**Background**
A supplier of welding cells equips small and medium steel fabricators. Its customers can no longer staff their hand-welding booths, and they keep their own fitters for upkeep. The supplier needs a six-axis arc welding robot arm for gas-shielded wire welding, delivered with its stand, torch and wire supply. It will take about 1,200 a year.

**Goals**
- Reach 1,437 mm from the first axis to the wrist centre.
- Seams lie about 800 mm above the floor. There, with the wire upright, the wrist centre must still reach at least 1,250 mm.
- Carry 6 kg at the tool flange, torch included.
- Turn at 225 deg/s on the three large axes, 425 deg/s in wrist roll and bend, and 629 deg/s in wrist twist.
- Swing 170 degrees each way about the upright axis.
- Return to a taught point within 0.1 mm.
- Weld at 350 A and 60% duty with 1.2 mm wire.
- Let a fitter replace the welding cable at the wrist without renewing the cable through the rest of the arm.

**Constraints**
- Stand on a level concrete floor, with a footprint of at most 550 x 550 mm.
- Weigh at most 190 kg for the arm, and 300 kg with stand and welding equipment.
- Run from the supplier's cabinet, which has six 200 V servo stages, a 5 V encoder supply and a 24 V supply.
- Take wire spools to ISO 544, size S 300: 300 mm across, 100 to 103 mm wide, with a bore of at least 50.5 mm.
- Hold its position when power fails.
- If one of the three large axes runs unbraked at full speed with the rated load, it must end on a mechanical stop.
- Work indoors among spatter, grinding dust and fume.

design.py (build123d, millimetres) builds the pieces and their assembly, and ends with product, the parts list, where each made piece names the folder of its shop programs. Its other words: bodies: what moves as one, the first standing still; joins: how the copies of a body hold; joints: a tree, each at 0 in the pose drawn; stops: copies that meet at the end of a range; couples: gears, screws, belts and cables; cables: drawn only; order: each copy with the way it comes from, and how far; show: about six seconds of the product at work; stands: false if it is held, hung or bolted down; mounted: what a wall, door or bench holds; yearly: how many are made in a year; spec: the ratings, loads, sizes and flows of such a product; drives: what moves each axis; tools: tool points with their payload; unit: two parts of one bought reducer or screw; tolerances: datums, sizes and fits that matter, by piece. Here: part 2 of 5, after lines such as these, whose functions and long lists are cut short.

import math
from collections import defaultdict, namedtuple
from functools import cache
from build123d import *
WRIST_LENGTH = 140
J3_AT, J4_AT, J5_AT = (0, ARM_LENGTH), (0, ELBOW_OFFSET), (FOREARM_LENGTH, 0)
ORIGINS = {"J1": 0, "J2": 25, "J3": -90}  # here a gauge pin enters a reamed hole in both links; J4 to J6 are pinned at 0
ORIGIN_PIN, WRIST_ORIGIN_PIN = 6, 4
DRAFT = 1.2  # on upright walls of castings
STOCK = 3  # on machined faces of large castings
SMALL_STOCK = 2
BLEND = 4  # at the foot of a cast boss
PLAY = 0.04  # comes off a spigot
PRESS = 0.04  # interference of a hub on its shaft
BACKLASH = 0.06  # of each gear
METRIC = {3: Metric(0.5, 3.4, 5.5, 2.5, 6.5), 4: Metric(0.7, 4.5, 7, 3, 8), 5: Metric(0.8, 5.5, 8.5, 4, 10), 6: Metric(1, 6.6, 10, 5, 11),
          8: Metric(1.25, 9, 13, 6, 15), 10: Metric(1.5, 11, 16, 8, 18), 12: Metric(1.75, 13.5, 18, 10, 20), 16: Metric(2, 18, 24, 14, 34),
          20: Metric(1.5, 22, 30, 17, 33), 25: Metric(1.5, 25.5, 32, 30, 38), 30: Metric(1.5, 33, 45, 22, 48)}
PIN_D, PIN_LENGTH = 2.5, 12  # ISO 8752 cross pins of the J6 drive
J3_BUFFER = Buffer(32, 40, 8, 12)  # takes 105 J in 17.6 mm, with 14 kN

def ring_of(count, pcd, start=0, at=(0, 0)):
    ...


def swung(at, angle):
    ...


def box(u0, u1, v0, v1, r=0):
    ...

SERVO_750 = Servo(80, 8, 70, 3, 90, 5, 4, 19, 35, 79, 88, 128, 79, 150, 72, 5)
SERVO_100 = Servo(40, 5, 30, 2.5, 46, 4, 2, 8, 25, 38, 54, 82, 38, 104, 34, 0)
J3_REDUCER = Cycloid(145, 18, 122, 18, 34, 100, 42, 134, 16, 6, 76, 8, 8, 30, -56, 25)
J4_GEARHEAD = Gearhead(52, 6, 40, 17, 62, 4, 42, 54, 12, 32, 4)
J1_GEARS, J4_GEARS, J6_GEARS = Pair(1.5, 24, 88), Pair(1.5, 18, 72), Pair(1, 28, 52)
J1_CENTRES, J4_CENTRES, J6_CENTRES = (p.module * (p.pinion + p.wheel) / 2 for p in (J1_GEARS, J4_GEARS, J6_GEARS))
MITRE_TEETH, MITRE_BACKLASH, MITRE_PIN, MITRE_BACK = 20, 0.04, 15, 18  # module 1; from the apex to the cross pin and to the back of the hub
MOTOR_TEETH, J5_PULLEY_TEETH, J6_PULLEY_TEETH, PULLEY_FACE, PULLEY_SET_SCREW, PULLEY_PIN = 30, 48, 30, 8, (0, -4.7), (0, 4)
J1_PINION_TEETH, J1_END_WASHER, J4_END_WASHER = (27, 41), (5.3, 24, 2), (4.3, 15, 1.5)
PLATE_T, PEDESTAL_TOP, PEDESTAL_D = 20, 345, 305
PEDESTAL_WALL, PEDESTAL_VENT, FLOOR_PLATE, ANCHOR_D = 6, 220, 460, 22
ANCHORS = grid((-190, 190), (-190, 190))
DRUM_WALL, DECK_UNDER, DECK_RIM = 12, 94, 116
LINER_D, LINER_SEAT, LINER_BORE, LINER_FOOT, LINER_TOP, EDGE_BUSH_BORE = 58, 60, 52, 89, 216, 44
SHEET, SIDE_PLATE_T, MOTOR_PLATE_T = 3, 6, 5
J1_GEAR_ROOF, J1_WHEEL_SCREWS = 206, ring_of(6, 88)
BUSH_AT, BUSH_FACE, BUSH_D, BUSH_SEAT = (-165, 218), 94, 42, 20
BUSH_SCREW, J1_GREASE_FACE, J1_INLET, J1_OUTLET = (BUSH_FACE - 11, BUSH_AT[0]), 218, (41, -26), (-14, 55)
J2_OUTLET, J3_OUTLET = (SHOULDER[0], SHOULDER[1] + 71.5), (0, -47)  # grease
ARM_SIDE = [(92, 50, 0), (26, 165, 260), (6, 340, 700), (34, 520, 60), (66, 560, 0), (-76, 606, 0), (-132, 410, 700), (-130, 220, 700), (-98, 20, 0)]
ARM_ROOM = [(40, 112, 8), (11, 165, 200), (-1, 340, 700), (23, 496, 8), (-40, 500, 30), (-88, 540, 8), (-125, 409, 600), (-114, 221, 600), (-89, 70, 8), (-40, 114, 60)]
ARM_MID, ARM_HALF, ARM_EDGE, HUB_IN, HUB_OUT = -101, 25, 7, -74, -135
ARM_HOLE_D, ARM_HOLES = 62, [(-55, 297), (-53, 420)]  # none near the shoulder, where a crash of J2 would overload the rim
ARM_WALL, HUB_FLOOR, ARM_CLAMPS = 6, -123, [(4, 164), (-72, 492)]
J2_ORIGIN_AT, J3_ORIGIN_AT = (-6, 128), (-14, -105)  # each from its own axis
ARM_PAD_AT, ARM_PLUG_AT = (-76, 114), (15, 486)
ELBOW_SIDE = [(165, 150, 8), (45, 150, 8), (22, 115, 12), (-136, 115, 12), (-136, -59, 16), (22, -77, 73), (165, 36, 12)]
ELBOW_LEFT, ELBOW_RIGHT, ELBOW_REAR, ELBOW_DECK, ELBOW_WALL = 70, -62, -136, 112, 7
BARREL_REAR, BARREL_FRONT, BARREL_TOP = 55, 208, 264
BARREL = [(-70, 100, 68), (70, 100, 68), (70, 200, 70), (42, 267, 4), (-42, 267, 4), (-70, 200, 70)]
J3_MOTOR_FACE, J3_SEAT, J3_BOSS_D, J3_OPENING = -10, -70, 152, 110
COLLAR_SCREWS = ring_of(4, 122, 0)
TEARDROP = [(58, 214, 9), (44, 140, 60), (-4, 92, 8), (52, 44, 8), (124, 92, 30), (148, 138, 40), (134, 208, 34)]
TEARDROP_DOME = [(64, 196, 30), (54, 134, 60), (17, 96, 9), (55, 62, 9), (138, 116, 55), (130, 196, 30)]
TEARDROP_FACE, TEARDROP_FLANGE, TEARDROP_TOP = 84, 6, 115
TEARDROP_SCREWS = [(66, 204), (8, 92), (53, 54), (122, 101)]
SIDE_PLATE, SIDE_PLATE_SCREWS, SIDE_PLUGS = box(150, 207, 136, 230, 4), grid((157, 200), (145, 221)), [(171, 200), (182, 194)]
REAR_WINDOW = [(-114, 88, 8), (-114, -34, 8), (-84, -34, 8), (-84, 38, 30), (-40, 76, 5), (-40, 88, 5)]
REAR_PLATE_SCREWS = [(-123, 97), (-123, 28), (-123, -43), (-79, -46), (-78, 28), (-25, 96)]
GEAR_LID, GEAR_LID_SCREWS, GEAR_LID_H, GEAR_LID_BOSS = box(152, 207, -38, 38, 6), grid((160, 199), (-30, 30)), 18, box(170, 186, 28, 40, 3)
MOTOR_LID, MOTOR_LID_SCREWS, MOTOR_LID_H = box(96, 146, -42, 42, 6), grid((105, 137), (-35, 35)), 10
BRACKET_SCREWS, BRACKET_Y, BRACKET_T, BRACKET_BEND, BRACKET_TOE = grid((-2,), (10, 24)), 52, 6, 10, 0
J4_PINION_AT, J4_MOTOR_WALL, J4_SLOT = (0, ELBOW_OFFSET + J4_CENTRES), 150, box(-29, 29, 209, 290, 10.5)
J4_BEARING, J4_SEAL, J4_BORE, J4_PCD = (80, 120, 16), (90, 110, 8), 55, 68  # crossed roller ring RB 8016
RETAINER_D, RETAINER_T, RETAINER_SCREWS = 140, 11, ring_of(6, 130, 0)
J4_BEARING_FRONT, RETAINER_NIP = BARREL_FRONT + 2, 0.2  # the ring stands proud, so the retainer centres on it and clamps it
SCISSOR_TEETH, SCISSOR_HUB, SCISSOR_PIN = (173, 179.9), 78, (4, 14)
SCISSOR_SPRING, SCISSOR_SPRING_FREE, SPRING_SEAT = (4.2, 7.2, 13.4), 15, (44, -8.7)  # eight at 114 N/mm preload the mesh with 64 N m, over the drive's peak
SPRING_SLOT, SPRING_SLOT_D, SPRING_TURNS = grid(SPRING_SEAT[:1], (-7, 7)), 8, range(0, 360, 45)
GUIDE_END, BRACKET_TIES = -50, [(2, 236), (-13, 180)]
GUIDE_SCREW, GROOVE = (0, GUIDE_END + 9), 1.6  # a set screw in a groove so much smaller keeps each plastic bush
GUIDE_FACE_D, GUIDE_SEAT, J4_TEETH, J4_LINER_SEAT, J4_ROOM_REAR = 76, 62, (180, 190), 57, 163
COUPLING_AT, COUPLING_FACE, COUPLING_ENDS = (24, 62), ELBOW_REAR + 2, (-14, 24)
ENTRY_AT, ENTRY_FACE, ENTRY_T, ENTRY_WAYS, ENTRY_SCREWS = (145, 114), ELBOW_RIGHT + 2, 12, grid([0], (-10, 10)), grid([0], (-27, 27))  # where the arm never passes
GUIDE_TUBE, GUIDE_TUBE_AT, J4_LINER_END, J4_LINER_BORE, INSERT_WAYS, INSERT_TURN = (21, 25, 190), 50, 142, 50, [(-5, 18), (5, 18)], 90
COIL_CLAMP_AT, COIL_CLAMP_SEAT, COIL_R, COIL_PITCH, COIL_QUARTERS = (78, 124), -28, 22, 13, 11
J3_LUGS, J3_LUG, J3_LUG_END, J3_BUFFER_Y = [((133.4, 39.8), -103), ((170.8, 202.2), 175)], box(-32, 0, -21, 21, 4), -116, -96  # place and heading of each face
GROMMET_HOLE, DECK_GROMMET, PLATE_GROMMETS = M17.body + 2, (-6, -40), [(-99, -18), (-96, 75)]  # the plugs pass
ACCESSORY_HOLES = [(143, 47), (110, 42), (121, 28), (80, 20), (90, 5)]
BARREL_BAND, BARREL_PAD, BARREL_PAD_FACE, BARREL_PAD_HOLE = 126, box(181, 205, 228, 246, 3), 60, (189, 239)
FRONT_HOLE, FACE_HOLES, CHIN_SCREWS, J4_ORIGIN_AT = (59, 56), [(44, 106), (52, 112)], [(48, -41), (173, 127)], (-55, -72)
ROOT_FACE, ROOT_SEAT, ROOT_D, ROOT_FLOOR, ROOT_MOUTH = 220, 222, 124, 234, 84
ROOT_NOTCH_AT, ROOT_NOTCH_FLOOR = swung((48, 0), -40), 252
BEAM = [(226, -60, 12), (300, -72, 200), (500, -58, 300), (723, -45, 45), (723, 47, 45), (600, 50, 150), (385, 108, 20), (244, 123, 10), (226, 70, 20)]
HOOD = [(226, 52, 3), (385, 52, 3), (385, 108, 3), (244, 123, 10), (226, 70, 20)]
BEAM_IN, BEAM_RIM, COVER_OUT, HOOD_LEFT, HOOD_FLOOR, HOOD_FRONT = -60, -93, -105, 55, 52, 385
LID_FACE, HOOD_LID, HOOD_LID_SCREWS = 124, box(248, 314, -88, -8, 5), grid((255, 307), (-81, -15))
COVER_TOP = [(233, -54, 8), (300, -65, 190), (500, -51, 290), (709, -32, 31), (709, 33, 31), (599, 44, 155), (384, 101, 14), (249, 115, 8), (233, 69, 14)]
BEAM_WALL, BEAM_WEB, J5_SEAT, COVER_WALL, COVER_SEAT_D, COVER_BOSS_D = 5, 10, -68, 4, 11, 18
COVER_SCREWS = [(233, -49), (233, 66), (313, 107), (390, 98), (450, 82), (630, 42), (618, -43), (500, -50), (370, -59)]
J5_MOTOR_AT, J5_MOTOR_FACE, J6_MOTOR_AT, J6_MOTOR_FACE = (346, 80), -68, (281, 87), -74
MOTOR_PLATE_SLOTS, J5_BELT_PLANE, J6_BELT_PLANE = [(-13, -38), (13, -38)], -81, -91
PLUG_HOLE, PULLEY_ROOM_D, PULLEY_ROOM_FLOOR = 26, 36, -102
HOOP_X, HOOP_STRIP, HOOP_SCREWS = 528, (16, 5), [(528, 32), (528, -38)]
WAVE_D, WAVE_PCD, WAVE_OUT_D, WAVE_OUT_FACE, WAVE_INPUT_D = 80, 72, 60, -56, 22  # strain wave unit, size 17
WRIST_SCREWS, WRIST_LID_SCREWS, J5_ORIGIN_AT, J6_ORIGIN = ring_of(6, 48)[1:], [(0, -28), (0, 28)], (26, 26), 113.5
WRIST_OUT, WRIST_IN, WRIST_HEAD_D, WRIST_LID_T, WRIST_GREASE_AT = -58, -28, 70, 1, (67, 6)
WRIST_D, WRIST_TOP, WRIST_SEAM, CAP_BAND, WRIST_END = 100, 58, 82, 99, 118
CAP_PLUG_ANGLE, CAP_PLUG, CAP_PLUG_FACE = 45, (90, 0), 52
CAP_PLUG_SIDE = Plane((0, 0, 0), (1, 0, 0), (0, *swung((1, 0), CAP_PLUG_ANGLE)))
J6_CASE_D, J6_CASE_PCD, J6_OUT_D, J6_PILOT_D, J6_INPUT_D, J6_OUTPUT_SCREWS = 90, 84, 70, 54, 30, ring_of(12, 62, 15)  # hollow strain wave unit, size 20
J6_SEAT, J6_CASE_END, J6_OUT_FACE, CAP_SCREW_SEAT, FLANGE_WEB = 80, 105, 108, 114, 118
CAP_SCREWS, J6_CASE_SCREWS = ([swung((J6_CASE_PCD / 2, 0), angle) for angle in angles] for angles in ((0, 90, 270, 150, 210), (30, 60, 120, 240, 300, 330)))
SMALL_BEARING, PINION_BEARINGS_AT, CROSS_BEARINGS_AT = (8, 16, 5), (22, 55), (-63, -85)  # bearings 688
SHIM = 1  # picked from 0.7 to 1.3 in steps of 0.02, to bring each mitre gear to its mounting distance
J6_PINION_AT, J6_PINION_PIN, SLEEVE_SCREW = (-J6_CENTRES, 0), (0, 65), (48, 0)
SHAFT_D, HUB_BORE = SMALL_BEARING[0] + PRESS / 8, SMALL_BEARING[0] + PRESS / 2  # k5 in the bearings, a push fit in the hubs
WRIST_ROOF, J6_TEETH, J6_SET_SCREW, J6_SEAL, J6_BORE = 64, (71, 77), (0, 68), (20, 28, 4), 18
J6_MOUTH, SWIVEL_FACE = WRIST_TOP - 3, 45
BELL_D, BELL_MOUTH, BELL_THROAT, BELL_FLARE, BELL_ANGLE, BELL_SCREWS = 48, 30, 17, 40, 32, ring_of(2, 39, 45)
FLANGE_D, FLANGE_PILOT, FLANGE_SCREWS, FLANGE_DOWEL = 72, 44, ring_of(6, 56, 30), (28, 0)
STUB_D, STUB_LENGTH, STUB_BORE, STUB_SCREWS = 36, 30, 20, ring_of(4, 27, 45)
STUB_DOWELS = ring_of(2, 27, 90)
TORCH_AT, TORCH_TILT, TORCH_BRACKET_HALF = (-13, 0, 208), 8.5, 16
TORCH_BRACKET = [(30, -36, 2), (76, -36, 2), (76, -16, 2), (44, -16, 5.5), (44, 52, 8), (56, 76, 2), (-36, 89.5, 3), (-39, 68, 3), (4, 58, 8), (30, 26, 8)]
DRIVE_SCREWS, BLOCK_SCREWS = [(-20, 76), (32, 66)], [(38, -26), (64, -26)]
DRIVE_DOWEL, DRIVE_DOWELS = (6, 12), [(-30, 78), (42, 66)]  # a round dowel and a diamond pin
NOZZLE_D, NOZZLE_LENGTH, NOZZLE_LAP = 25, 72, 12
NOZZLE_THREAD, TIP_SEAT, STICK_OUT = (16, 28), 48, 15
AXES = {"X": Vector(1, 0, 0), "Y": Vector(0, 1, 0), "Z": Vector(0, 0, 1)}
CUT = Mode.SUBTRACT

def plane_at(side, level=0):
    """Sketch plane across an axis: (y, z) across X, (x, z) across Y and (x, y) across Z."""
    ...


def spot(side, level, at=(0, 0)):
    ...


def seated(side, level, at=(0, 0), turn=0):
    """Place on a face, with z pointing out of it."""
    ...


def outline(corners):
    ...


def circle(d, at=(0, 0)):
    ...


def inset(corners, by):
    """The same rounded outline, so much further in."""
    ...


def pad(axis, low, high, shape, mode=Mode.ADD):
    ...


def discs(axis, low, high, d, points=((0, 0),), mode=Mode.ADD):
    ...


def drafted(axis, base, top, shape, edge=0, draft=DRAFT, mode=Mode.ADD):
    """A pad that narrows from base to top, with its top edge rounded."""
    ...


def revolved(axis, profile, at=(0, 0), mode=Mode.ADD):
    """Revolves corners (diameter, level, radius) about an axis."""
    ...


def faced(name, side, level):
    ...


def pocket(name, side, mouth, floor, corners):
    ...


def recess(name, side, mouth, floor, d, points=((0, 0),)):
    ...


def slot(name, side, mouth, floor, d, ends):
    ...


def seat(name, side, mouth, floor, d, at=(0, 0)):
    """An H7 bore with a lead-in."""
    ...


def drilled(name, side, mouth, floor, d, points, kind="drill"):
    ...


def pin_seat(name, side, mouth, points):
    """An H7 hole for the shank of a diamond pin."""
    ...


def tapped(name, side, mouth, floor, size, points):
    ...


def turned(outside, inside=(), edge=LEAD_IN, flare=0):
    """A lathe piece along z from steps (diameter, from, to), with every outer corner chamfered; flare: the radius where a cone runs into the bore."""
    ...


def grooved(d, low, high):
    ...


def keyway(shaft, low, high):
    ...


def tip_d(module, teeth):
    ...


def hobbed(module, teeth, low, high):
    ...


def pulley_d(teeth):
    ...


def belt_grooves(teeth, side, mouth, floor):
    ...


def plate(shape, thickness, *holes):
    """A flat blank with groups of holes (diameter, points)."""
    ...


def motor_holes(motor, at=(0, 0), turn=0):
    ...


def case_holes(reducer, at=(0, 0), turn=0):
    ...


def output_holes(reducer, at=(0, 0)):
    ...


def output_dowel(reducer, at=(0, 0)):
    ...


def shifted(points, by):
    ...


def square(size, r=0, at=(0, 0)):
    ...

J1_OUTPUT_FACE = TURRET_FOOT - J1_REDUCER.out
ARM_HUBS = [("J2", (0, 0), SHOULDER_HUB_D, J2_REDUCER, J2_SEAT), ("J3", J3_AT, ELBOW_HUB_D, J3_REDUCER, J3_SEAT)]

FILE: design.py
ARM_IN, ARM_OUT = ARM_MID + ARM_HALF, ARM_MID - ARM_HALF


@cache
def upper_arm_skin():
    with BuildPart() as bosses:
        for _, at, d, *_ in ARM_HUBS:
            drafted("Y", ARM_MID, HUB_IN + STOCK, circle(d, at), draft=2)
            drafted("Y", ARM_MID, HUB_OUT - STOCK, circle(d, at), edge=12, draft=2)
    with BuildPart() as skin:
        for side in (ARM_IN, ARM_OUT):
            drafted("Y", ARM_MID, side, ARM_SIDE, edge=ARM_EDGE, draft=2)
        add(bosses.part)
        fillet(skin.edges(Select.NEW), BLEND)
        for _, at, _, reducer, seat_at in ARM_HUBS:
            drafted("Y", HUB_IN + STOCK, seat_at - reducer.flange - 7, circle(reducer.flange_d - 2, at), edge=4, draft=2, mode=CUT)
            drafted("Y", HUB_OUT - STOCK, HUB_FLOOR - STOCK, circle(reducer.out_pcd + 18, at), edge=4, draft=2, mode=CUT)
        drafted("Y", ARM_IN - 1, ARM_IN + 10, box(-22, 8, 467, 488, 4), edge=2, draft=4)  # origin pads of J3 and J2
        drafted("Y", ARM_IN - 1, ARM_IN + 2.5, shifted(box(-13, 13, -24, 16, 11), J2_ORIGIN_AT), edge=1, draft=4)
        drafted("Y", ARM_IN - 1, ARM_IN + 2.5, square(20, 4, ARM_PAD_AT), edge=1, draft=4)
        for at in ARM_CLAMPS:
            drafted("Y", ARM_OUT + 2, HUB_OUT - STOCK, circle(22, at), draft=4)
            fillet(skin.edges(Select.NEW), BLEND)
    return skin.part


@cache
def upper_arm_room():
    with BuildPart() as room:
        for side in (ARM_IN - ARM_WALL, ARM_OUT + ARM_WALL):
            drafted("Y", ARM_MID, side, ARM_ROOM, edge=4, draft=2)
        discs("Y", ARM_OUT - 1, ARM_IN + 1, ARM_HOLE_D, ARM_HOLES)
    return room.part


def make_upper_arm():
    with BuildPart() as arm:
        add(upper_arm_skin())
        add(upper_arm_room(), mode=CUT)
        faced("outer hub faces", "-Y", HUB_OUT)  # with the seats and threads that follow
        tapped("cable clamps", "-Y", HUB_OUT, HUB_OUT + 18, 6, ARM_CLAMPS)
        for name, at, d, reducer, seat_at in ARM_HUBS:
            heads, body, output = seat_at - reducer.flange - 10, seat_at - reducer.body - 2, seat_at - reducer.out
            recess(name + " screw face", "-Y", HUB_OUT, HUB_FLOOR, reducer.out_pcd + 24, [at])
            tapped(name + " grease inlet", "-Y", HUB_FLOOR, output + 3, 8, [at])  # the key for the input gear's screw passes it
            recess(name + " hub rim", "+Y", HUB_IN + STOCK, HUB_IN, d + 2, [at])
            recess(name + " flange room", "+Y", HUB_IN, heads, reducer.flange_d + 5, [at])
            recess(name + " case room", "+Y", heads, body, reducer.body_d + 4, [at])
            seat(name + " output seat", "+Y", body, output, reducer.out_d, at)
            drilled(name + " output screws", "+Y", output, HUB_FLOOR - 1, METRIC[reducer.out_screw].clear, output_holes(reducer, at))
            pin_seat(name + " output pin", "+Y", output, output_dowel(reducer, at))
        drilled("J2 origin", "+Y", ARM_IN + 2.5, ARM_IN - ARM_WALL - 1, ORIGIN_PIN, [J2_ORIGIN_AT], "ream")
        drilled("J3 origin", "+Y", ARM_IN + 10, ARM_IN - ARM_WALL - 1, ORIGIN_PIN, shifted([J3_ORIGIN_AT], J3_AT), "ream")
        tapped("accessory hole", "+Y", ARM_IN + 2.5, ARM_IN - ARM_WALL - 2, 6, [ARM_PAD_AT])
        tapped("plug screw", "+Y", ARM_IN, ARM_IN - ARM_WALL - 2, 6, [ARM_PLUG_AT])
        drilled("J3 pin way", "-Y", ARM_OUT, ARM_OUT + ARM_WALL + 1, ORIGIN_PIN + 2, shifted([J3_ORIGIN_AT], J3_AT))
    return arm.part


# ---------------------------------------------------------------- elbow
J4_BEARING_AT, LINER_SEAL_AT = J4_BEARING_FRONT - J4_BEARING[2], J4_ROOM_REAR - 9
J3_BUFFER_SEATS = [seated("-Y", ENTRY_FACE, at, turn) * Rot(0, 88, 0) * Pos(J3_BUFFER_Y - ENTRY_FACE, 0, 0) for at, turn in J3_LUGS]


@cache
def elbow_skin():
    with BuildPart() as skin:
        drafted("Y", 0, ELBOW_LEFT + 1.5, ELBOW_SIDE, edge=6)
        drafted("Y", 0, ELBOW_RIGHT, ELBOW_SIDE, edge=6)
        drafted("Y", 0, J3_SEAT - STOCK, circle(J3_BOSS_D + 2))
        pad("X", BARREL_REAR - STOCK, BARREL_FRONT + STOCK, BARREL)
        pad("Y", -80, 80, [(40, 204), (100, 272), (40, 272)], CUT)
        loft([plane_at("X", BARREL_BAND + x) * outline(inset(BARREL, by)) for x, by in ((-7, 1), (-3, -2), (3, -2), (7, 1))], ruled=True)
        drafted("Y", 0, BARREL_PAD_FACE, BARREL_PAD, edge=1)
        for side in (ELBOW_LEFT + 2, -ELBOW_LEFT - 1):
            drafted("Y", 0, side, [(146, 120, 4), (180, 92, 6), (210.5, 92, 3), (210.5, 233, 3), (146, 233, 4)])
        drafted("Y", 0, TEARDROP_FACE + STOCK, inset(TEARDROP, -2))
        for at, turn in J3_LUGS:  # they carry the buffers
            drafted("Y", ENTRY_FACE, J3_LUG_END, shifted([(*swung(c[:2], turn), c[2]) for c in J3_LUG], at), edge=2, draft=2)
            fillet(skin.edges(Select.NEW), 3)
    return skin.part

@cache
def elbow_room():
    with BuildPart() as room:
        for side in (ELBOW_LEFT - ELBOW_WALL, ELBOW_RIGHT + ELBOW_WALL):
            drafted("Y", 0, side, [(142, 143, 6), (62, 143, 6), (26, 103, 12), (-127, 103, 8), (-127, -53, 10), (20, -70, 66), (158, 40, 8), (158, 92, 8), (142, 108, 8)], edge=4)
        discs("Y", -80, J3_MOTOR_FACE + STOCK, J3_BOSS_D - 2, mode=CUT)
        pad("X", BARREL_REAR + 12, 141, [(-60, 112, 44), (60, 112, 44), (60, 201, 12), (-60, 201, 12)])
        pad("Y", -80, ELBOW_RIGHT + 20, box(108, 170, 0, ENTRY_AT[1] - 20, 6), CUT)  # ties the lower lug to the front wall
        pad("Y", -80, ENTRY_FACE + ELBOW_WALL, shifted(box(-26, 26, 20, 42, 6), ENTRY_AT), CUT)  # backs the face of the cable entry
        discs("Y", -80, ELBOW_RIGHT + 16, 14, shifted(ENTRY_SCREWS[1:], ENTRY_AT), CUT)
        pad("Y", -ELBOW_LEFT - 2, -22, shifted(box(-11, 11, -20, 20, 6), ENTRY_AT))
        drafted("Y", -ELBOW_LEFT, COIL_CLAMP_SEAT, circle(20, COIL_CLAMP_AT), draft=3, mode=CUT)
        discs("Y", -80, ELBOW_RIGHT + 14, 14, [swung(J3_ORIGIN_AT, ORIGINS["J3"])], CUT)
        discs("X", 30, BARREL_REAR + ELBOW_WALL, GUIDE_FACE_D + 2 * ELBOW_WALL, [J4_AT], CUT)  # backs the face of the cable guide
        discs("X", 30, BARREL_REAR + 12, GUIDE_FACE_D, [J4_AT], CUT)  # and closes its seat all round
        discs("X", BARREL_REAR - STOCK - 1, 170, J4_BORE - 2, [J4_AT])
        revolved("X", [(0, 166), (118, 166, 3), (118, 188, 3), (106, 188), (106, BARREL_FRONT + STOCK + 1), (0, BARREL_FRONT + STOCK + 1)], J4_AT)
        pad("Z", 210, BARREL_TOP + STOCK + 1, box(167, 189, -20, 20, 4))
        pad("Y", 40, ELBOW_LEFT + 3, box(167, 187, 156, 208, 5))
        pad("Y", 40, TEARDROP_FACE + STOCK + 1, inset(TEARDROP_DOME, 6))
        pad("Y", 40, ELBOW_LEFT + 3, REAR_WINDOW)
        discs("Y", 40, ELBOW_LEFT + 3, J3_OPENING - 6)
    return room.part


@cache
def elbow_chambers():
    """Cored rooms for the J3 reducer and the J4 motor"""
    with BuildPart() as rooms:
        drafted("Y", J3_SEAT - STOCK - 1, -29, circle(J3_REDUCER.body_d - 2 * STOCK), edge=5, draft=2)
        pad("X", BARREL_REAR - STOCK - 1, J4_MOTOR_WALL - STOCK, inset(J4_SLOT, 2))
        discs("X", J4_MOTOR_WALL - STOCK - 1, 168, J4_GEARHEAD.spigot - 2 * STOCK, [J4_PINION_AT])
    return rooms.part


def make_elbow():
    with BuildPart() as elbow:
        add(elbow_skin())
        add(elbow_room(), mode=CUT)
        add(elbow_chambers(), mode=CUT)
        recess("J3 flange face", "-Y", J3_SEAT - STOCK, J3_SEAT, J3_BOSS_D + 4)  # with the seats and threads that follow
        seat("J3 reducer seat", "-Y", J3_SEAT, J3_SEAT + J3_REDUCER.spigot + 3, J3_REDUCER.body_d)
        tapped("J3 case screws", "-Y", J3_SEAT, J3_SEAT + 14, 6, case_holes(J3_REDUCER))
        for place in J3_BUFFER_SEATS:
            tapped("J3 buffer", Plane(place), 0, -J3_BUFFER.stud_l - 2, J3_BUFFER.stud, [(0, 0)])
        pocket("cable entry face", "-Y", -ELBOW_LEFT - 1, ENTRY_FACE, shifted(box(-19, 19, -35, 35, 8.5), ENTRY_AT))
        tapped("cable entry screws", "-Y", ENTRY_FACE, ENTRY_FACE + 10, 4, shifted(ENTRY_SCREWS, ENTRY_AT))
        drilled("J3 origin", "-Y", ELBOW_RIGHT, ELBOW_RIGHT + 8, ORIGIN_PIN, [swung(J3_ORIGIN_AT, ORIGINS["J3"])], "ream")
        faced("cable cover face", "+Y", TEARDROP_FACE)
        tapped("cable cover screws", "+Y", TEARDROP_FACE, TEARDROP_FACE - 10, 4, TEARDROP_SCREWS)
        pocket("side plate face", "+Y", TEARDROP_FACE, ELBOW_LEFT, box(149, 224, 80, 246, 10.5))
        tapped("side plate screws", "+Y", ELBOW_LEFT, ELBOW_LEFT - 8.5, 4, SIDE_PLATE_SCREWS)
        pocket("rear plate face", "+Y", ELBOW_LEFT + 2, ELBOW_LEFT, box(-146, -10, -86, 122, 10.5))
        recess("collar face", "+Y", TEARDROP_FACE, ELBOW_LEFT, 134)
        tapped("plate and collar screws", "+Y", ELBOW_LEFT, ELBOW_LEFT - 9, 4, REAR_PLATE_SCREWS + COLLAR_SCREWS + CHIN_SCREWS)
        recess("accessory pads", "+Y", ELBOW_LEFT + 2, ELBOW_LEFT, 13, ACCESSORY_HOLES)
        tapped("accessory holes", "+Y", ELBOW_LEFT, ELBOW_LEFT - 9, 6, ACCESSORY_HOLES)
        tapped("barrel pad", "+Y", BARREL_PAD_FACE, BARREL_PAD_FACE - 9, 6, [BARREL_PAD_HOLE])
        recess("J3 motor way", "+Y", ELBOW_LEFT, J3_MOTOR_FACE, J3_OPENING)
        seat("J3 motor seat", "+Y", J3_MOTOR_FACE, J3_MOTOR_FACE - 4, SERVO_750.spigot)
        seat("J3 seal seat", "+Y", J3_MOTOR_FACE - 4, J3_MOTOR_FACE - 12, 42)
        recess("J3 input way", "+Y", J3_MOTOR_FACE - 12, -30, 34)
        tapped("J3 motor screws", "+Y", J3_MOTOR_FACE, J3_MOTOR_FACE - 10, 5, motor_holes(SERVO_750))
        tapped("J3 grease outlet", "+Y", J3_MOTOR_FACE, -31.5, 6, [J3_OUTLET])
        tapped("coil clamp", "+Y", COIL_CLAMP_SEAT, COIL_CLAMP_SEAT - 10, 4, [COIL_CLAMP_AT])
        faced("J4 face", "+X", BARREL_FRONT)  # with the seats and threads that follow
        seat("J4 bearing seat", "+X", BARREL_FRONT, J4_BEARING_AT, J4_BEARING[1], J4_AT)
        recess("J4 wheel way", "+X", J4_BEARING_AT, 186, 113, [J4_AT])
        recess("screw head room", "+X", 166, J4_ROOM_REAR, 90, [J4_AT])
        seat("liner seal seat", "+X", J4_ROOM_REAR, LINER_SEAL_AT, 72, J4_AT)
        recess("liner way", "+X", LINER_SEAL_AT, 140, J4_BORE + 4, [J4_AT])
        tapped("retainer screws", "+X", BARREL_FRONT, BARREL_FRONT - 11, 4, shifted(RETAINER_SCREWS, J4_AT))
        drilled("J4 origin", "+X", BARREL_FRONT, BARREL_FRONT - 8, WRIST_ORIGIN_PIN, shifted([J4_ORIGIN_AT], J4_AT), "ream")
        tapped("accessory holes", "+X", BARREL_FRONT, BARREL_FRONT - 8, 4, FACE_HOLES)
        tapped("accessory hole", "+X", ELBOW_SIDE[0][0], ELBOW_SIDE[0][0] - 10, 6, [FRONT_HOLE])
        recess("cable guide face", "-X", 30, BARREL_REAR, GUIDE_FACE_D, [J4_AT])
        faced("lid face", "+Z", BARREL_TOP)
        pocket("J4 motor slot", "-X", BARREL_REAR - 4, J4_MOTOR_WALL, J4_SLOT)
        seat("J4 gearhead seat", "-X", J4_MOTOR_WALL, J4_TEETH[1] + 1, J4_GEARHEAD.spigot, J4_PINION_AT)
        tapped("J4 gearhead screws", "-X", J4_MOTOR_WALL, J4_MOTOR_WALL + 11.5, 4, motor_holes(J4_GEARHEAD, J4_PINION_AT))
        seat("cable guide seat", "-X", BARREL_REAR, BARREL_REAR + 13, GUIDE_SEAT, J4_AT)
        recess("coupling face", "-X", ELBOW_REAR, COUPLING_FACE, METRIC[25].sink, [COUPLING_AT])
        tapped("coupling", "-X", COUPLING_FACE, COUPLING_FACE + 12, 25, [COUPLING_AT])
        tapped("lid screws", "+Z", BARREL_TOP, BARREL_TOP - 10, 4, GEAR_LID_SCREWS + MOTOR_LID_SCREWS)
        pocket("deck", "+Z", ELBOW_DECK + STOCK, ELBOW_DECK, box(-148, 12, -74, 84, 10.5))
        drilled("J4 lead", "+Z", ELBOW_DECK, ELBOW_DECK - 12, GROMMET_HOLE, [DECK_GROMMET])
        tapped("bracket screws", "+Z", ELBOW_DECK, ELBOW_DECK - 14, 6, BRACKET_SCREWS)
    return elbow.part


@cache
def cable_cover_skin():
    shoulder = TEARDROP_FACE + TEARDROP_FLANGE
    with BuildPart() as skin:
        drafted("Y", TEARDROP_FACE - SMALL_STOCK, shoulder, TEARDROP, edge=2, draft=3)
        drafted("Y", shoulder - 1, TEARDROP_TOP, TEARDROP_DOME, edge=5, draft=6)
        drafted("Y", TEARDROP_FACE - SMALL_STOCK, TEARDROP_TOP - 4, inset(TEARDROP_DOME, 3.5), edge=2, draft=6, mode=CUT)
    return skin.part


def make_cable_cover():
    with BuildPart() as cover:
        add(cable_cover_skin())
        faced("joint face", "-Y", TEARDROP_FACE)
        recess("screw seats", "+Y", TEARDROP_TOP, TEARDROP_FACE + 4, METRIC[4].sink, TEARDROP_SCREWS)
        drilled("screw holes", "+Y", TEARDROP_FACE + 4, TEARDROP_FACE - 1, METRIC[4].clear, TEARDROP_SCREWS)
    return cover.part


def lid_skin(shape, height, screws, boss=None):
    with BuildPart() as skin:
        drafted("Z", -SMALL_STOCK, height, shape, edge=3, draft=4)
        if boss:
            drafted("Z", -SMALL_STOCK, height - 3, boss, edge=1.5, draft=2)
        with BuildPart(mode=Mode.PRIVATE) as room:
            drafted("Z", -SMALL_STOCK, height - 5, inset(shape, 5), draft=4)
            for at in screws:
                drafted("Z", height, -SMALL_STOCK - 1, circle(14, at), draft=4, mode=CUT)
        add(room.part, mode=CUT)
    return skin.part


def lid(shape, height, screws, boss=None):
    with BuildPart() as cover:
        add(lid_skin(shape, height, screws, boss))
        faced("joint face", "-Z", 0)
        recess("screw seats", "+Z", height, 4, METRIC[4].sink, screws)
        drilled("screw holes", "+Z", 4, -1, METRIC[4].clear, screws)
        if boss:
            (rear, *_), _, (front, face, _), _ = boss
            drilled("boss hole", "+Y", face, face - 3.5, 6, [((rear + front) / 2, height / 2 - 1)])
    return cover.part


def make_gear_lid():
    return lid(GEAR_LID, GEAR_LID_H, GEAR_LID_SCREWS, GEAR_LID_BOSS)


def make_motor_lid():
    return lid(MOTOR_LID, MOTOR_LID_H, MOTOR_LID_SCREWS)


# ---------------------------------------------------------------- forearm
BEAM_RIM_OUTLINE = inset(BEAM, -BEAM_RIM * math.tan(math.radians(DRAFT)))
WRIST_MOTORS = [("J5", J5_MOTOR_AT, J5_MOTOR_FACE), ("J6", J6_MOTOR_AT, J6_MOTOR_FACE)]
PLUG_HOLES = [(at[0], face + (SERVO_100.brake + SERVO_100.length - 1) / 2) for _, at, face in WRIST_MOTORS]  # the plugs go in from outside


@cache
def forearm_block():
    with BuildPart() as block:
        drafted("Y", 0, BEAM_RIM - STOCK, BEAM)
        drafted("Y", 0, HOOD_LEFT, HOOD, edge=1.5)
        bevel = Plane((HOOD_FRONT, HOOD_LEFT, 100), (1, 0, -0.106), (0.106, 1, 1))
        pad(bevel, 0, 30, box(-200, 30, -40, 40), CUT)
    return block.part


@cache
def forearm_scoop():
    """The open side of the beam, where the torch cable lies."""
    with BuildPart() as scoop:
        revolved("X", [(0, 250), (ROOT_MOUTH + 4, 250), (116, 460), (0, 460)])
        pad("Z", -100, 100, [(215, 70, 0), (215, -22, 0), (275, -22, 60), (450, BEAM_IN, 200), (740, BEAM_IN, 0), (740, 70, 0)])
        pad("Y", -100, 100, box(200, 750, HOOD_FLOOR, 120), CUT)
        pad("Z", HOOD_FLOOR, 140, [(HOOD_FRONT, 70, 0), (HOOD_FRONT, BEAM_IN, 10), (740, BEAM_IN, 0), (740, 70, 0)])
        drafted("Y", BEAM_IN - 1, -48, [(556, -34, 6), (604, -22, 8), (604, 26, 8), (556, 50, 6)], edge=2, draft=12, mode=CUT)
    return scoop.part


@cache
def forearm_bosses():
    with BuildPart() as bosses:
        revolved("X", [(0, ROOT_FACE - STOCK - 2), (ROOT_D, ROOT_FACE - STOCK), (ROOT_D, 262, 24), (0, 264)])
        pad("Z", 105, LID_FACE + 2, HOOD_LID)
        pad("X", ROOT_FACE - STOCK, ROOT_FLOOR - 2, shifted([(-8, -8, 7), (8, -8, 7), (30, 34, 0), (-8, 34, 4)], J4_ORIGIN_AT))
    return bosses.part


@cache
def forearm_skin():
    with BuildPart() as skin:
        add(forearm_block())
        add(forearm_scoop(), mode=CUT)
        add(forearm_bosses())
    return skin.part


@cache
def forearm_room():
    """Belt room in the beam and motor room in the hood"""
    floor = BEAM_IN - BEAM_WALL
    with BuildPart() as room:
        drafted("Y", BEAM_RIM - STOCK, floor, inset(BEAM_RIM_OUTLINE, 4), edge=2)
        discs("Y", floor + 1, BEAM_RIM - STOCK, 11, COVER_SCREWS, CUT)
        discs("Y", floor + 1, J5_SEAT - 2, 90, [J5_AT], CUT)
        pad("Z", -90, 130, [(372, floor + 1), (396, BEAM_IN - BEAM_WEB), (660, BEAM_IN - BEAM_WEB), (660, floor + 1)], CUT)  # against twist
        for _, at, face in WRIST_MOTORS:
            pad("Y", floor + 1, face - 2, shifted(box(-22, 22, -46, -30, 6), at), CUT)
        pad("Y", floor - 3, HOOD_LEFT - 4.5, [(250, 57, 4), (380, 57, 4), (380, 102, 4), (250, 116, 4)])
        pad(Plane((HOOD_FRONT, HOOD_LEFT, 94), (1, 0, -0.106), (0.106, 1, 1)), 0, 30, box(-200, 30, -20, 20), CUT)
        pad("Z", 100, LID_FACE + 3, inset(HOOD_LID, 13))
        discs("X", ROOT_FLOOR, 270, ROOT_MOUTH)
        discs("X", ROOT_NOTCH_FLOOR, 270, 16, [ROOT_NOTCH_AT])
        discs("X", ROOT_FACE - 10, ROOT_FLOOR, 44)
    return room.part


def make_forearm():
    with BuildPart() as forearm:
        add(forearm_skin())
        add(forearm_room(), mode=CUT)
        faced("cover face", "-Y", BEAM_RIM)  # with the seats and threads that follow
        seat("J5 reducer seat", "-Y", BEAM_RIM, J5_SEAT, WAVE_D, J5_AT)
        recess("J5 output way", "-Y", J5_SEAT, BEAM_IN + 1, WAVE_OUT_D + 3, [J5_AT])
        tapped("J5 reducer screws", "-Y", J5_SEAT, BEAM_IN + 2, 3, ring_of(8, WAVE_PCD, 22.5, J5_AT))
        drilled("J5 origin", "-Y", J5_SEAT, BEAM_IN + 1, WRIST_ORIGIN_PIN, shifted([J5_ORIGIN_AT], J5_AT), "ream")
        tapped("cover screws", "-Y", BEAM_RIM, BEAM_RIM + 11, 4, COVER_SCREWS)
        for name, at, face in WRIST_MOTORS:
            pocket(name + " motor pad", "-Y", face - 2, face, shifted(box(-26, 26, -50, -26, 8.5), at))
            tapped(name + " plate screws", "-Y", face, face + 9, 4, shifted(MOTOR_PLATE_SLOTS, at))
        recess("hoop screw seats", "-Y", BEAM_IN - BEAM_WEB, BEAM_IN - 7, METRIC[5].sink, HOOP_SCREWS)
        drilled("hoop screws", "-Y", BEAM_IN - 7, BEAM_IN + 1, METRIC[5].clear, HOOP_SCREWS)
        faced("root face", "-X", ROOT_FACE)
        seat("J4 shaft seat", "-X", ROOT_FACE, ROOT_SEAT, J4_SEAL[0])
        recess("cable bore", "-X", ROOT_SEAT, ROOT_FLOOR + 1, J4_LINER_BORE)
        drilled("root screws", "-X", ROOT_SEAT, ROOT_FLOOR + 1, METRIC[5].clear, ring_of(6, J4_PCD, 30))
        drilled("J4 origin", "-X", ROOT_FACE, ROOT_FLOOR - 1, WRIST_ORIGIN_PIN, [J4_ORIGIN_AT], "ream")
        faced("lid face", "+Z", LID_FACE)
        tapped("lid screws", "+Z", LID_FACE, LID_FACE - 6.5, 3, HOOD_LID_SCREWS)
        recess("motor plugs", "-Z", HOOD_FLOOR, HOOD_FLOOR + 6, PLUG_HOLE, PLUG_HOLES)
        tapped("sleeve screw", "+X", ROOT_NOTCH_FLOOR, ROOT_NOTCH_FLOOR - 10, 5, [ROOT_NOTCH_AT])
    return forearm.part


@cache
def belt_cover_block():
    with BuildPart() as block:
        loft([plane_at("Y", BEAM_RIM + SMALL_STOCK) * outline(inset(BEAM_RIM_OUTLINE, -0.8)), plane_at("Y", COVER_OUT) * outline(COVER_TOP)], ruled=True)
        fillet(block.faces().sort_by(Axis.Y)[0].edges(), 5)
    return block.part


@cache
def belt_cover_skin():
    with BuildPart() as skin:
        add(belt_cover_block())
        with BuildPart(mode=Mode.PRIVATE) as room:
            loft([plane_at("Y", BEAM_RIM + SMALL_STOCK) * outline(inset(BEAM_RIM_OUTLINE, 4)), plane_at("Y", COVER_OUT + COVER_WALL) * outline(inset(COVER_TOP, 2.5))], ruled=True)
            for at in COVER_SCREWS:
                drafted("Y", COVER_OUT, BEAM_RIM + 4, circle(COVER_BOSS_D, at), draft=2, mode=CUT)
        add(room.part, mode=CUT)
    return skin.part


def make_belt_cover():
    with BuildPart() as cover:
        add(belt_cover_skin())
        faced("joint face", "+Y", BEAM_RIM)
        drilled("screw holes", "+Y", BEAM_RIM, BEAM_RIM - 5, METRIC[4].clear, COVER_SCREWS)
        recess("pulley rooms", "+Y", BEAM_RIM, PULLEY_ROOM_FLOOR, PULLEY_ROOM_D, [J6_MOTOR_AT, J5_AT])
        recess("screw seats", "-Y", COVER_OUT, BEAM_RIM - 4, COVER_SEAT_D, COVER_SCREWS)
    return cover.part


# ---------------------------------------------------------------- wrist
@cache
def wrist_body_skin():
    r, top, end = WRIST_HEAD_D / 2, WRIST_TOP - SMALL_STOCK, WRIST_SEAM + STOCK
    plan = [(-r - 2, WRIST_OUT - STOCK), (end, WRIST_OUT - STOCK), (end, WRIST_D), (top, WRIST_D), (top, WRIST_IN + 2.5), (-r - 2, WRIST_IN + 2.5)]
    with BuildPart() as mould:
        for side in (1, -1):
            drafted("Z", 0, side * WRIST_D / 1.9, [(*p, 0) for p in plan])
    with BuildPart() as skin:
        pad("Y", WRIST_OUT - 5, WRIST_IN + 3, [(-r, -r, r - 1), (20, -r, 20), (end + 1, -22, 0), (end + 1, 22, 0), (20, r, 20), (-r, r, r - 1)])
        revolved("X", [(0, top - 1), (WRIST_D, top - 1, 5), (WRIST_D, end + 1), (0, end + 1)])
        add(mould.part, mode=Mode.INTERSECT)
    return skin.part


def make_wrist_body():
    with BuildPart() as wrist:
        add(wrist_body_skin())
        faced("outer face", "-Y", WRIST_OUT)  # with the seats and threads that follow
        seat("J5 output seat", "-Y", WRIST_OUT, WAVE_OUT_FACE, WAVE_OUT_D)
        recess("bevel room", "-Y", WAVE_OUT_FACE, WRIST_IN + 4, 34)
        pocket("lid face", "+Y", WRIST_IN + 3, WRIST_IN, box(-46, 36, -46, 46, 10.5))
        recess("screw seats", "+Y", WRIST_IN, WAVE_OUT_FACE + 10, METRIC[4].sink, WRIST_SCREWS)
        drilled("J5 output screws", "+Y", WAVE_OUT_FACE + 10, WAVE_OUT_FACE - 1, METRIC[4].clear, WRIST_SCREWS)
        tapped("lid screws", "+Y", WRIST_IN, WRIST_IN - 7, 3, WRIST_LID_SCREWS)
        drilled("J5 origin", "+Y", WRIST_IN, WRIST_OUT - 1, WRIST_ORIGIN_PIN, [J5_ORIGIN_AT], "ream")
        tapped("grease hole", "+Y", WRIST_D / 2, 27, 4, [WRIST_GREASE_AT])
        faced("cap face", "+X", WRIST_SEAM)
        seat("J6 reducer seat", "+X", WRIST_SEAM, J6_SEAT, J6_CASE_D)
        recess("ring gear room", "+X", J6_SEAT, WRIST_ROOF, tip_d(J6_GEARS.module, J6_GEARS.wheel) + 4)
        recess("pinion room", "+X", WRIST_SEAM, WRIST_ROOF, tip_d(J6_GEARS.module, J6_GEARS.pinion) + 1, [J6_PINION_AT])
        seat("J6 seal seat", "+X", WRIST_ROOF, WRIST_ROOF - J6_SEAL[2], J6_SEAL[1])
        recess("liner way", "+X", WRIST_ROOF - J6_SEAL[2], WRIST_TOP - 3, J6_SEAL[0] + 2)
        seat("pinion bearing seat", "+X", WRIST_ROOF, PINION_BEARINGS_AT[0] - SHIM, SMALL_BEARING[1] - PRESS / 4, J6_PINION_AT)
        recess("bevel hub way", "+X", PINION_BEARINGS_AT[0] - SHIM, 12, 14.5, [J6_PINION_AT])
        tapped("reducer and cap screws", "+X", J6_SEAT, J6_SEAT - 12, 3, J6_CASE_SCREWS + CAP_SCREWS)
        tapped("sleeve screw", "-Y", WRIST_OUT, WRIST_OUT + 12, 4, [SLEEVE_SCREW])
        recess("bell seat", "-X", WRIST_TOP - STOCK, WRIST_TOP, BELL_D)
        tapped("bell screws", "-X", WRIST_TOP, WRIST_ROOF + 1, 3, BELL_SCREWS)
    return wrist.part


@cache
def wrist_cap_skin():
    top = WRIST_SEAM - SMALL_STOCK
    with BuildPart() as skin:
        drafted("X", top, WRIST_END + SMALL_STOCK, circle(WRIST_D - 1), edge=5)
        drafted("X", top, CAP_BAND, circle(WRIST_D + 1.5))
        drafted("X", top, WRIST_END - 8, circle(WRIST_D + 0.5))
        for at in CAP_SCREWS[:3]:
            drafted("X", top, WRIST_END - 9, square(23, 4, at), edge=2)
        drafted("X", top, CAP_BAND + 1, [(*swung(c[:2], CAP_PLUG_ANGLE), c[2]) for c in box(40, CAP_PLUG_FACE + 1.5, -9, 9, 3)], edge=1.5)
        drafted("X", top, WRIST_END - 10, box(WRIST_OUT - 0.5, -30, -20, 20, 6), edge=3)
        drafted("X", WRIST_END + 5, top - 1, circle(69), draft=2, mode=CUT)
    return skin.part


def make_wrist_cap():
    """Closes the pinion room and keeps spatter off the reducer's output seal."""
    with BuildPart() as cap:
        add(wrist_cap_skin())
        faced("joint face", "-X", WRIST_SEAM)  # with the seats and threads that follow
        seat("reducer room", "-X", WRIST_SEAM, J6_OUT_FACE + 1, J6_CASE_D)
        recess("lip", "-X", J6_OUT_FACE + 1, WRIST_END + 3, FLANGE_D + 1)
        faced("end face", "+X", WRIST_END)
        recess("screw seats", "+X", WRIST_END, CAP_SCREW_SEAT, METRIC[3].sink, CAP_SCREWS)
        drilled("screw holes", "+X", CAP_SCREW_SEAT, J6_OUT_FACE, METRIC[3].clear, CAP_SCREWS)
        drilled("J6 origin", "-Y", -WRIST_D / 2, -FLANGE_D / 2, WRIST_ORIGIN_PIN, [(J6_ORIGIN, 0)], "ream")
        recess("plug face", CAP_PLUG_SIDE, CAP_PLUG_FACE + 3, CAP_PLUG_FACE, 13, [CAP_PLUG])
        tapped("grease plug", CAP_PLUG_SIDE, CAP_PLUG_FACE, J6_CASE_D / 2 - 2.5, 6, [CAP_PLUG])
    return cap.part


# ---------------------------------------------------------------- liners, shafts, gears and pulleys
def make_j1_liner():
    """Guards the harness, and is the hardened track of the J1 seal."""
    with BuildPart() as liner:
        turned([(LINER_SEAT + 6, LINER_FOOT, DECK_UNDER), (LINER_SEAT + PRESS, DECK_UNDER, J1_OUTPUT_FACE), (LINER_D, J1_OUTPUT_FACE, LINER_TOP)], [(LINER_BORE, LINER_FOOT, LINER_TOP)])
    return liner.part


def make_j1_wheel():
    module, _, teeth = J1_GEARS
    with BuildPart() as wheel:
        turned([(tip_d(module, teeth), 0, 12)], [(72, 0, 12)])
        drilled("screw holes", "+Z", 12, -1, METRIC[5].clear, J1_WHEEL_SCREWS)
        hobbed(module, teeth, 0, 12)
    return wheel.part

def keyed_pinion(gears, shaft, hub_d, shoulder, end, washer, low, high):
    """Slides onto a keyed shaft; the screw in the shaft's end draws it against the shoulder."""
    with BuildPart() as pinion:
        turned([(hub_d, shoulder, low), (tip_d(gears.module, gears.pinion), low, high)], [(shaft, shoulder, end + 1), (washer[1] + 1, end + 1, high)])
        keyway(shaft, shoulder, high)
        hobbed(gears.module, gears.pinion, low, high)
    return pinion.part


def make_j1_pinion():
    m = SERVO_750
    return keyed_pinion(J1_GEARS, m.shaft, 31, m.spigot_h + 1, m.shaft_l, J1_END_WASHER, *J1_PINION_TEETH)


def make_j4_shaft():
    rear = J4_BEARING_AT - 2.7
    with BuildPart() as shaft:
        turned([(J4_BEARING[0], rear, J4_BEARING_FRONT), (J4_SEAL[0] - PLAY, J4_BEARING_FRONT, ROOT_SEAT)], [(J4_LINER_SEAT, rear, ROOT_SEAT - 2), (60, ROOT_SEAT - 2, ROOT_SEAT)])
        tapped("forearm screws", "+Z", ROOT_SEAT, ROOT_SEAT - 10, 5, ring_of(6, J4_PCD, 30))
        tapped("wheel screws", "-Z", rear, rear + 12, 5, ring_of(6, J4_PCD))
    return shaft.part


def make_j4_wheel():
    """Its pilot, ground true to the pitch circle after hardening, is a tap fit on the shaft's ground bearing seat."""
    module, _, teeth = J4_GEARS
    hub, (low, high) = SCISSOR_TEETH[0], J4_TEETH
    with BuildPart() as wheel:
        turned([(SCISSOR_HUB - PLAY, hub, low), (tip_d(module, teeth), low, high), (92, high, J4_BEARING_AT)],
               [(J4_BORE + 1, hub, J4_BEARING_AT - 3), (J4_BEARING[0], J4_BEARING_AT - 3, J4_BEARING_AT)])
        drilled("screw holes", "-Z", hub, J4_BEARING_AT - 2, METRIC[5].clear, ring_of(6, J4_PCD))
        for turn in SPRING_TURNS:
            slot("spring pocket", "-Z", low, low + SCISSOR_SPRING[1] + 0.3, SPRING_SLOT_D, [swung(end, turn) for end in SPRING_SLOT])
        hobbed(module, teeth, low, high)  # the flanks stay as hobbed, for want of a gear grinder
    return wheel.part


SCISSOR_LEAD = math.degrees(4 * BACKLASH / (J4_GEARS.module * J4_GEARS.wheel))
SCISSOR_PINS = [swung((SPRING_SEAT[0], SPRING_SEAT[1] + SCISSOR_SPRING[2] + SCISSOR_PIN[0] / 2), turn - SCISSOR_LEAD) for turn in SPRING_TURNS]


def make_j4_scissor_wheel():
    """Springs turn it ahead of the J4 wheel until the two bear on both flanks of the pinion, which leaves no backlash."""
    module, _, teeth = J4_GEARS
    low, high = SCISSOR_TEETH
    with BuildPart() as wheel:
        turned([(tip_d(module, teeth), low, high)], [(SCISSOR_HUB, low, high)], edge=0.3)
        drilled("spring pins", "+Z", high, low - 0.5, SCISSOR_PIN[0], SCISSOR_PINS)
        hobbed(module, teeth, low, high)
    return wheel.part


def make_j4_keeper():
    with BuildPart() as keeper:
        plate(circle(96), SHEET, (J4_BORE + 1, [(0, 0)]), (METRIC[5].clear, ring_of(6, J4_PCD)))
    return keeper.part


def make_j4_pinion():
    g = J4_GEARHEAD
    return keyed_pinion(J4_GEARS, g.shaft, 22, g.nose + 1, g.shaft_l, J4_END_WASHER, SCISSOR_TEETH[0] - 1 - J4_MOTOR_WALL, J4_TEETH[1] - J4_MOTOR_WALL)


def make_j4_retainer():
    rear, front = BARREL_FRONT + RETAINER_NIP, BARREL_FRONT + RETAINER_T
    with BuildPart() as ring:
        turned([(RETAINER_D, rear, front)], [(J4_BEARING[1], rear, J4_BEARING_FRONT), (106, J4_BEARING_FRONT, front - J4_SEAL[2]), (J4_SEAL[1], front - J4_SEAL[2], front)], edge=0.3)
        recess("screw seats", "+Z", front, BARREL_FRONT + 4, METRIC[4].sink, RETAINER_SCREWS)
        drilled("screw holes", "+Z", BARREL_FRONT + 4, BARREL_FRONT - 1, METRIC[4].clear, RETAINER_SCREWS)
    return ring.part


def make_j4_liner():
    """Pressed into the J4 shaft; the hardened track of the liner seal."""
    with BuildPart() as liner:
        turned([(J4_BORE, J4_LINER_END, J4_BEARING_AT), (J4_LINER_SEAT + PRESS, J4_BEARING_AT, ROOT_SEAT - 2), (59.8, ROOT_SEAT - 2, ROOT_SEAT)], [(J4_LINER_BORE, J4_LINER_END, ROOT_SEAT)])
    return liner.part


def make_cable_guide():
    with BuildPart() as guide:
        turned([(88, GUIDE_END, GUIDE_END + 34), (72, GUIDE_END + 34, BARREL_REAR), (GUIDE_SEAT + 2 * PRESS, BARREL_REAR, BARREL_REAR + 12)],
               [(76, GUIDE_END, GUIDE_END + 20), (52, GUIDE_END + 20, BARREL_REAR + 12)], edge=1)
        tapped("bush screw", "-X", -44, -36, 4, [GUIDE_SCREW])
    return guide.part


def make_guide_bush():
    with BuildPart() as bush:
        turned([(80, GUIDE_END - 24, GUIDE_END), (76.1, GUIDE_END, GUIDE_END + 19)], [(52, GUIDE_END - 24, GUIDE_END + 19)], edge=1)
        grooved(76 - GROOVE, GUIDE_SCREW[1] - 2.5, GUIDE_SCREW[1] + 2.5)
    return bush.part


def make_cable_bush():
    with BuildPart() as bush:
        turned([(BUSH_D + 0.1, -BUSH_SEAT, 0), (48, 0, 34)], [(BUSH_D - 6, -BUSH_SEAT, 34)], edge=1)
        grooved(BUSH_D - GROOVE, BUSH_SCREW[0] - BUSH_FACE - 2.5, BUSH_SCREW[0] - BUSH_FACE + 2.5)
    return bush.part


def make_motor_pulley():
    """Its flange is at z = 0 and its hub faces the motor."""
    with BuildPart() as pulley:
        turned([(18, -8, -1.2), (32, -1.2, 0), (pulley_d(MOTOR_TEETH), 0, PULLEY_FACE)], [(SERVO_100.shaft, -8, PULLEY_FACE)], edge=0.3)
        belt_grooves(MOTOR_TEETH, "+Z", PULLEY_FACE, 0)
        tapped("set screw", "-X", -9, -2.5, 3, [PULLEY_SET_SCREW])
        keyway(SERVO_100.shaft, -8, PULLEY_FACE)
    return pulley.part


def make_j5_pulley():
    with BuildPart() as pulley:
        turned([(pulley_d(J5_PULLEY_TEETH), 0, PULLEY_FACE), (49, PULLEY_FACE, PULLEY_FACE + 1)], [(WAVE_INPUT_D, 0, PULLEY_FACE + 1)], edge=0.3)
        tapped("set screw", "-X", -23, 1.5 - WAVE_INPUT_D / 2, 3, [PULLEY_PIN])
        belt_grooves(J5_PULLEY_TEETH, "-Z", 0, PULLEY_FACE)
    return pulley.part


def make_j6_pulley():
    with BuildPart() as pulley:
        turned([(pulley_d(J6_PULLEY_TEETH), 0, PULLEY_FACE), (32, PULLEY_FACE, PULLEY_FACE + 1)], [(HUB_BORE, 0, PULLEY_FACE + 1)], edge=0.3)
        for side, mouth in (("+X", 14), ("-X", -14)):
            drilled("cross pin", side, mouth, 0, PIN_D, [PULLEY_PIN])
        belt_grooves(J6_PULLEY_TEETH, "-Z", 0, PULLEY_FACE)
    return pulley.part


def make_cross_shaft():
    """Takes the J6 drive through the J5 pivot; z runs outward from the apex of the mitre gears."""
    collar, pulley = -CROSS_BEARINGS_AT[0] - J6_CENTRES - SHIM, -J6_BELT_PLANE - J6_CENTRES
    with BuildPart() as shaft:
        turned([(SHAFT_D, 8, MITRE_BACK), (10.5, MITRE_BACK, collar), (SHAFT_D, collar, pulley + PULLEY_FACE + 1)], edge=0.3)
        drilled("cross pins", "+X", 4.5, -4.5, PIN_D, [(0, MITRE_PIN), (0, pulley + PULLEY_PIN[1])])
    return shaft.part


def make_pinion_shaft():
    upper, lower = PINION_BEARINGS_AT
    with BuildPart() as shaft:
        turned([(SHAFT_D, 8, upper + SMALL_BEARING[2]), (10.5, upper + SMALL_BEARING[2], lower), (SHAFT_D, lower, J6_TEETH[1] + 1)], edge=0.3)
        drilled("cross pins", "+X", 4.5, -4.5, PIN_D, [(0, MITRE_PIN), J6_PINION_PIN])
    return shaft.part


SLEEVE_D = SMALL_BEARING[1] - 0.1


def make_pinion_sleeve():
    """Lies between the outer rings and takes the thrust of the mitre gear to a set screw."""
    low, high = PINION_BEARINGS_AT[0] + SMALL_BEARING[2], PINION_BEARINGS_AT[1]
    with BuildPart() as sleeve:
        turned([(SLEEVE_D, low, high)], [(13, low, high)], edge=0.3)
    return sleeve.part


def make_j6_pinion():
    module, teeth, _ = J6_GEARS
    nose, low, high = PINION_BEARINGS_AT[1] + SMALL_BEARING[2], J6_TEETH[0] - 1, J6_TEETH[1] + 1
    with BuildPart() as pinion:
        turned([(10.5, nose, nose + 1), (13.5, nose + 1, low), (tip_d(module, teeth), low, high)], [(HUB_BORE, nose, high)], edge=0.3)
        drilled("cross pin", "+X", 7, -7, PIN_D, [J6_PINION_PIN])
        hobbed(module, teeth, low, high)
    return pinion.part


def make_j6_ring_gear():
    """Sits on the hollow input shaft of the J6 reducer."""
    module, _, teeth = J6_GEARS
    low, high = J6_TEETH
    with BuildPart() as wheel:
        turned([(40, WRIST_ROOF + 1, low), (tip_d(module, teeth), low, high)], [(J6_INPUT_D, WRIST_ROOF + 1, high)], edge=0.3)
        tapped("set screw", "-X", -20, 1.5 - J6_INPUT_D / 2, 3, [J6_SET_SCREW])
        hobbed(module, teeth, low, high)
    return wheel.part


def make_j6_liner():
    """Turns with the flange round the welding cable and its slide tube; the hardened track of the J6 seal."""
    with BuildPart() as liner:
        turned([(24, J6_MOUTH, WRIST_TOP - 1), (J6_SEAL[0] + PRESS, WRIST_TOP - 1, FLANGE_WEB)], [(J6_BORE, J6_MOUTH, FLANGE_WEB)], edge=0.3)
    return liner.part


def make_cable_bell():
    """The welding cable slides freely in it, and its flare keeps a bend of three diameters when J5 folds."""
    roof, angle = J6_MOUTH - 0.5, math.radians(BELL_ANGLE)
    knee = round(roof - 2 - BELL_FLARE * math.tan(angle / 2))
    mouth = BELL_THROAT + 2 * (knee - BELL_MOUTH - 1) * math.tan(angle)
    with BuildPart() as bell:
        turned([(BELL_D - 0.2, BELL_MOUTH, WRIST_TOP)], [(mouth + 3, BELL_MOUTH), (mouth, BELL_MOUTH + 1), (BELL_THROAT, knee, roof), (26, roof, WRIST_TOP)], flare=BELL_FLARE)
        recess("screw seats", "-Z", BELL_MOUTH, WRIST_TOP - 10, METRIC[3].sink, BELL_SCREWS)
        drilled("screw holes", "-Z", WRIST_TOP - 10, WRIST_TOP + 0.5, METRIC[3].clear, BELL_SCREWS)
    return bell.part


def make_tool_flange():
    pilot, room = J6_OUT_FACE + 2.5, FLANGE_WEB + 2
    with BuildPart() as flange:
        turned([(FLANGE_D, J6_OUT_FACE, WRIST_LENGTH)],
               [(J6_PILOT_D, J6_OUT_FACE, pilot), (J6_SEAL[0], pilot, FLANGE_WEB), (J6_BORE, FLANGE_WEB, room), (40, room, WRIST_LENGTH - 5), (FLANGE_PILOT, WRIST_LENGTH - 5, WRIST_LENGTH)], edge=0.3)
        tapped("tool screws", "+Z", WRIST_LENGTH, WRIST_LENGTH - 10, 4, FLANGE_SCREWS)
        drilled("dowel", "+Z", WRIST_LENGTH, WRIST_LENGTH - 7, 4, [FLANGE_DOWEL], "ream")
        recess("screw seats", "+Z", WRIST_LENGTH, FLANGE_WEB, METRIC[3].sink, J6_OUTPUT_SCREWS)  # with the holes that follow
        drilled("J6 output screws", "+Z", FLANGE_WEB, J6_OUT_FACE - 0.5, METRIC[3].clear, J6_OUTPUT_SCREWS)
        drilled("J6 origin", "-X", -FLANGE_D / 2, 6 - FLANGE_D / 2, WRIST_ORIGIN_PIN, [(0, J6_ORIGIN)], "ream")
    return flange.part


# ---------------------------------------------------------------- torch
def make_torch_adapter():
    with BuildPart() as adapter:
        turned([(FLANGE_PILOT - PLAY, -4, 0), (66, 0, 5), (STUB_D, 5, STUB_LENGTH)], [(STUB_BORE, -4, STUB_LENGTH)])
        drilled("flange screws", "-Z", 0, 6, METRIC[4].clear, FLANGE_SCREWS)
        drilled("dowel", "-Z", 0, 6, 4, [FLANGE_DOWEL], "ream")
        tapped("bracket screws", "+Z", STUB_LENGTH, STUB_LENGTH - 11, 4, STUB_SCREWS)
        drilled("bracket dowels", "+Z", STUB_LENGTH, STUB_LENGTH - 6, 4, STUB_DOWELS, "ream")
    return adapter.part


def bracket_end():
    """The face at the end of the bracket's arm."""
    a, b = (spot("Y", 6, corner) for corner in TORCH_BRACKET[6:8])
    return Plane((a + b) / 2, AXES["Y"], AXES["Y"].cross(b - a))


def make_torch_bracket():
    half = TORCH_BRACKET_HALF
    with BuildPart() as bracket:
        pad("Y", -half, half, TORCH_BRACKET)
        tapped("pull drive screws", "-Y", -half, 14 - half, 6, DRIVE_SCREWS)
        drilled("pull drive dowel", "-Y", -half, DRIVE_DOWEL[1] / 2 + 1 - half, DRIVE_DOWEL[0], DRIVE_DOWELS[:1], "ream")
        pin_seat("pull drive pin", "-Y", -half, DRIVE_DOWELS[1:])
        tapped("power block screws", "+Y", half, half - 11, 4, BLOCK_SCREWS)
        tapped("end screw", bracket_end(), 0, -10, 4, [(0, 0)])
        drilled("cable way", "+X", 44, STUB_LENGTH - 1, STUB_BORE, [(0, 0)])
        recess("screw seats", "+X", 46, STUB_LENGTH + 8, METRIC[4].sink, STUB_SCREWS)
        drilled("adapter screws", "+X", STUB_LENGTH + 8, STUB_LENGTH - 1, METRIC[4].clear, STUB_SCREWS)
        drilled("adapter dowels", "+X", 49, STUB_LENGTH - 1, 4, STUB_DOWELS, "ream")
    return bracket.part


def make_nozzle():
    with BuildPart() as nozzle:
        turned([(NOZZLE_D, 0, NOZZLE_LENGTH - 22), (21, NOZZLE_LENGTH - 2, NOZZLE_LENGTH)], [(22.2, 0, NOZZLE_THREAD[0]), (18.5, NOZZLE_THREAD[0], NOZZLE_LENGTH)], edge=0.3)
        tapped("insulator", "-Z", NOZZLE_THREAD[0], NOZZLE_THREAD[1] + 3, 20, [(0, 0)])
    return nozzle.part


# ---------------------------------------------------------------- plates, strip and tubes
def make_floor_plate():
    with BuildPart() as floor:
        plate(square(FLOOR_PLATE, 20), PLATE_T, (PEDESTAL_VENT, [(0, 0)]), (ANCHOR_D, ANCHORS))
    return floor.part
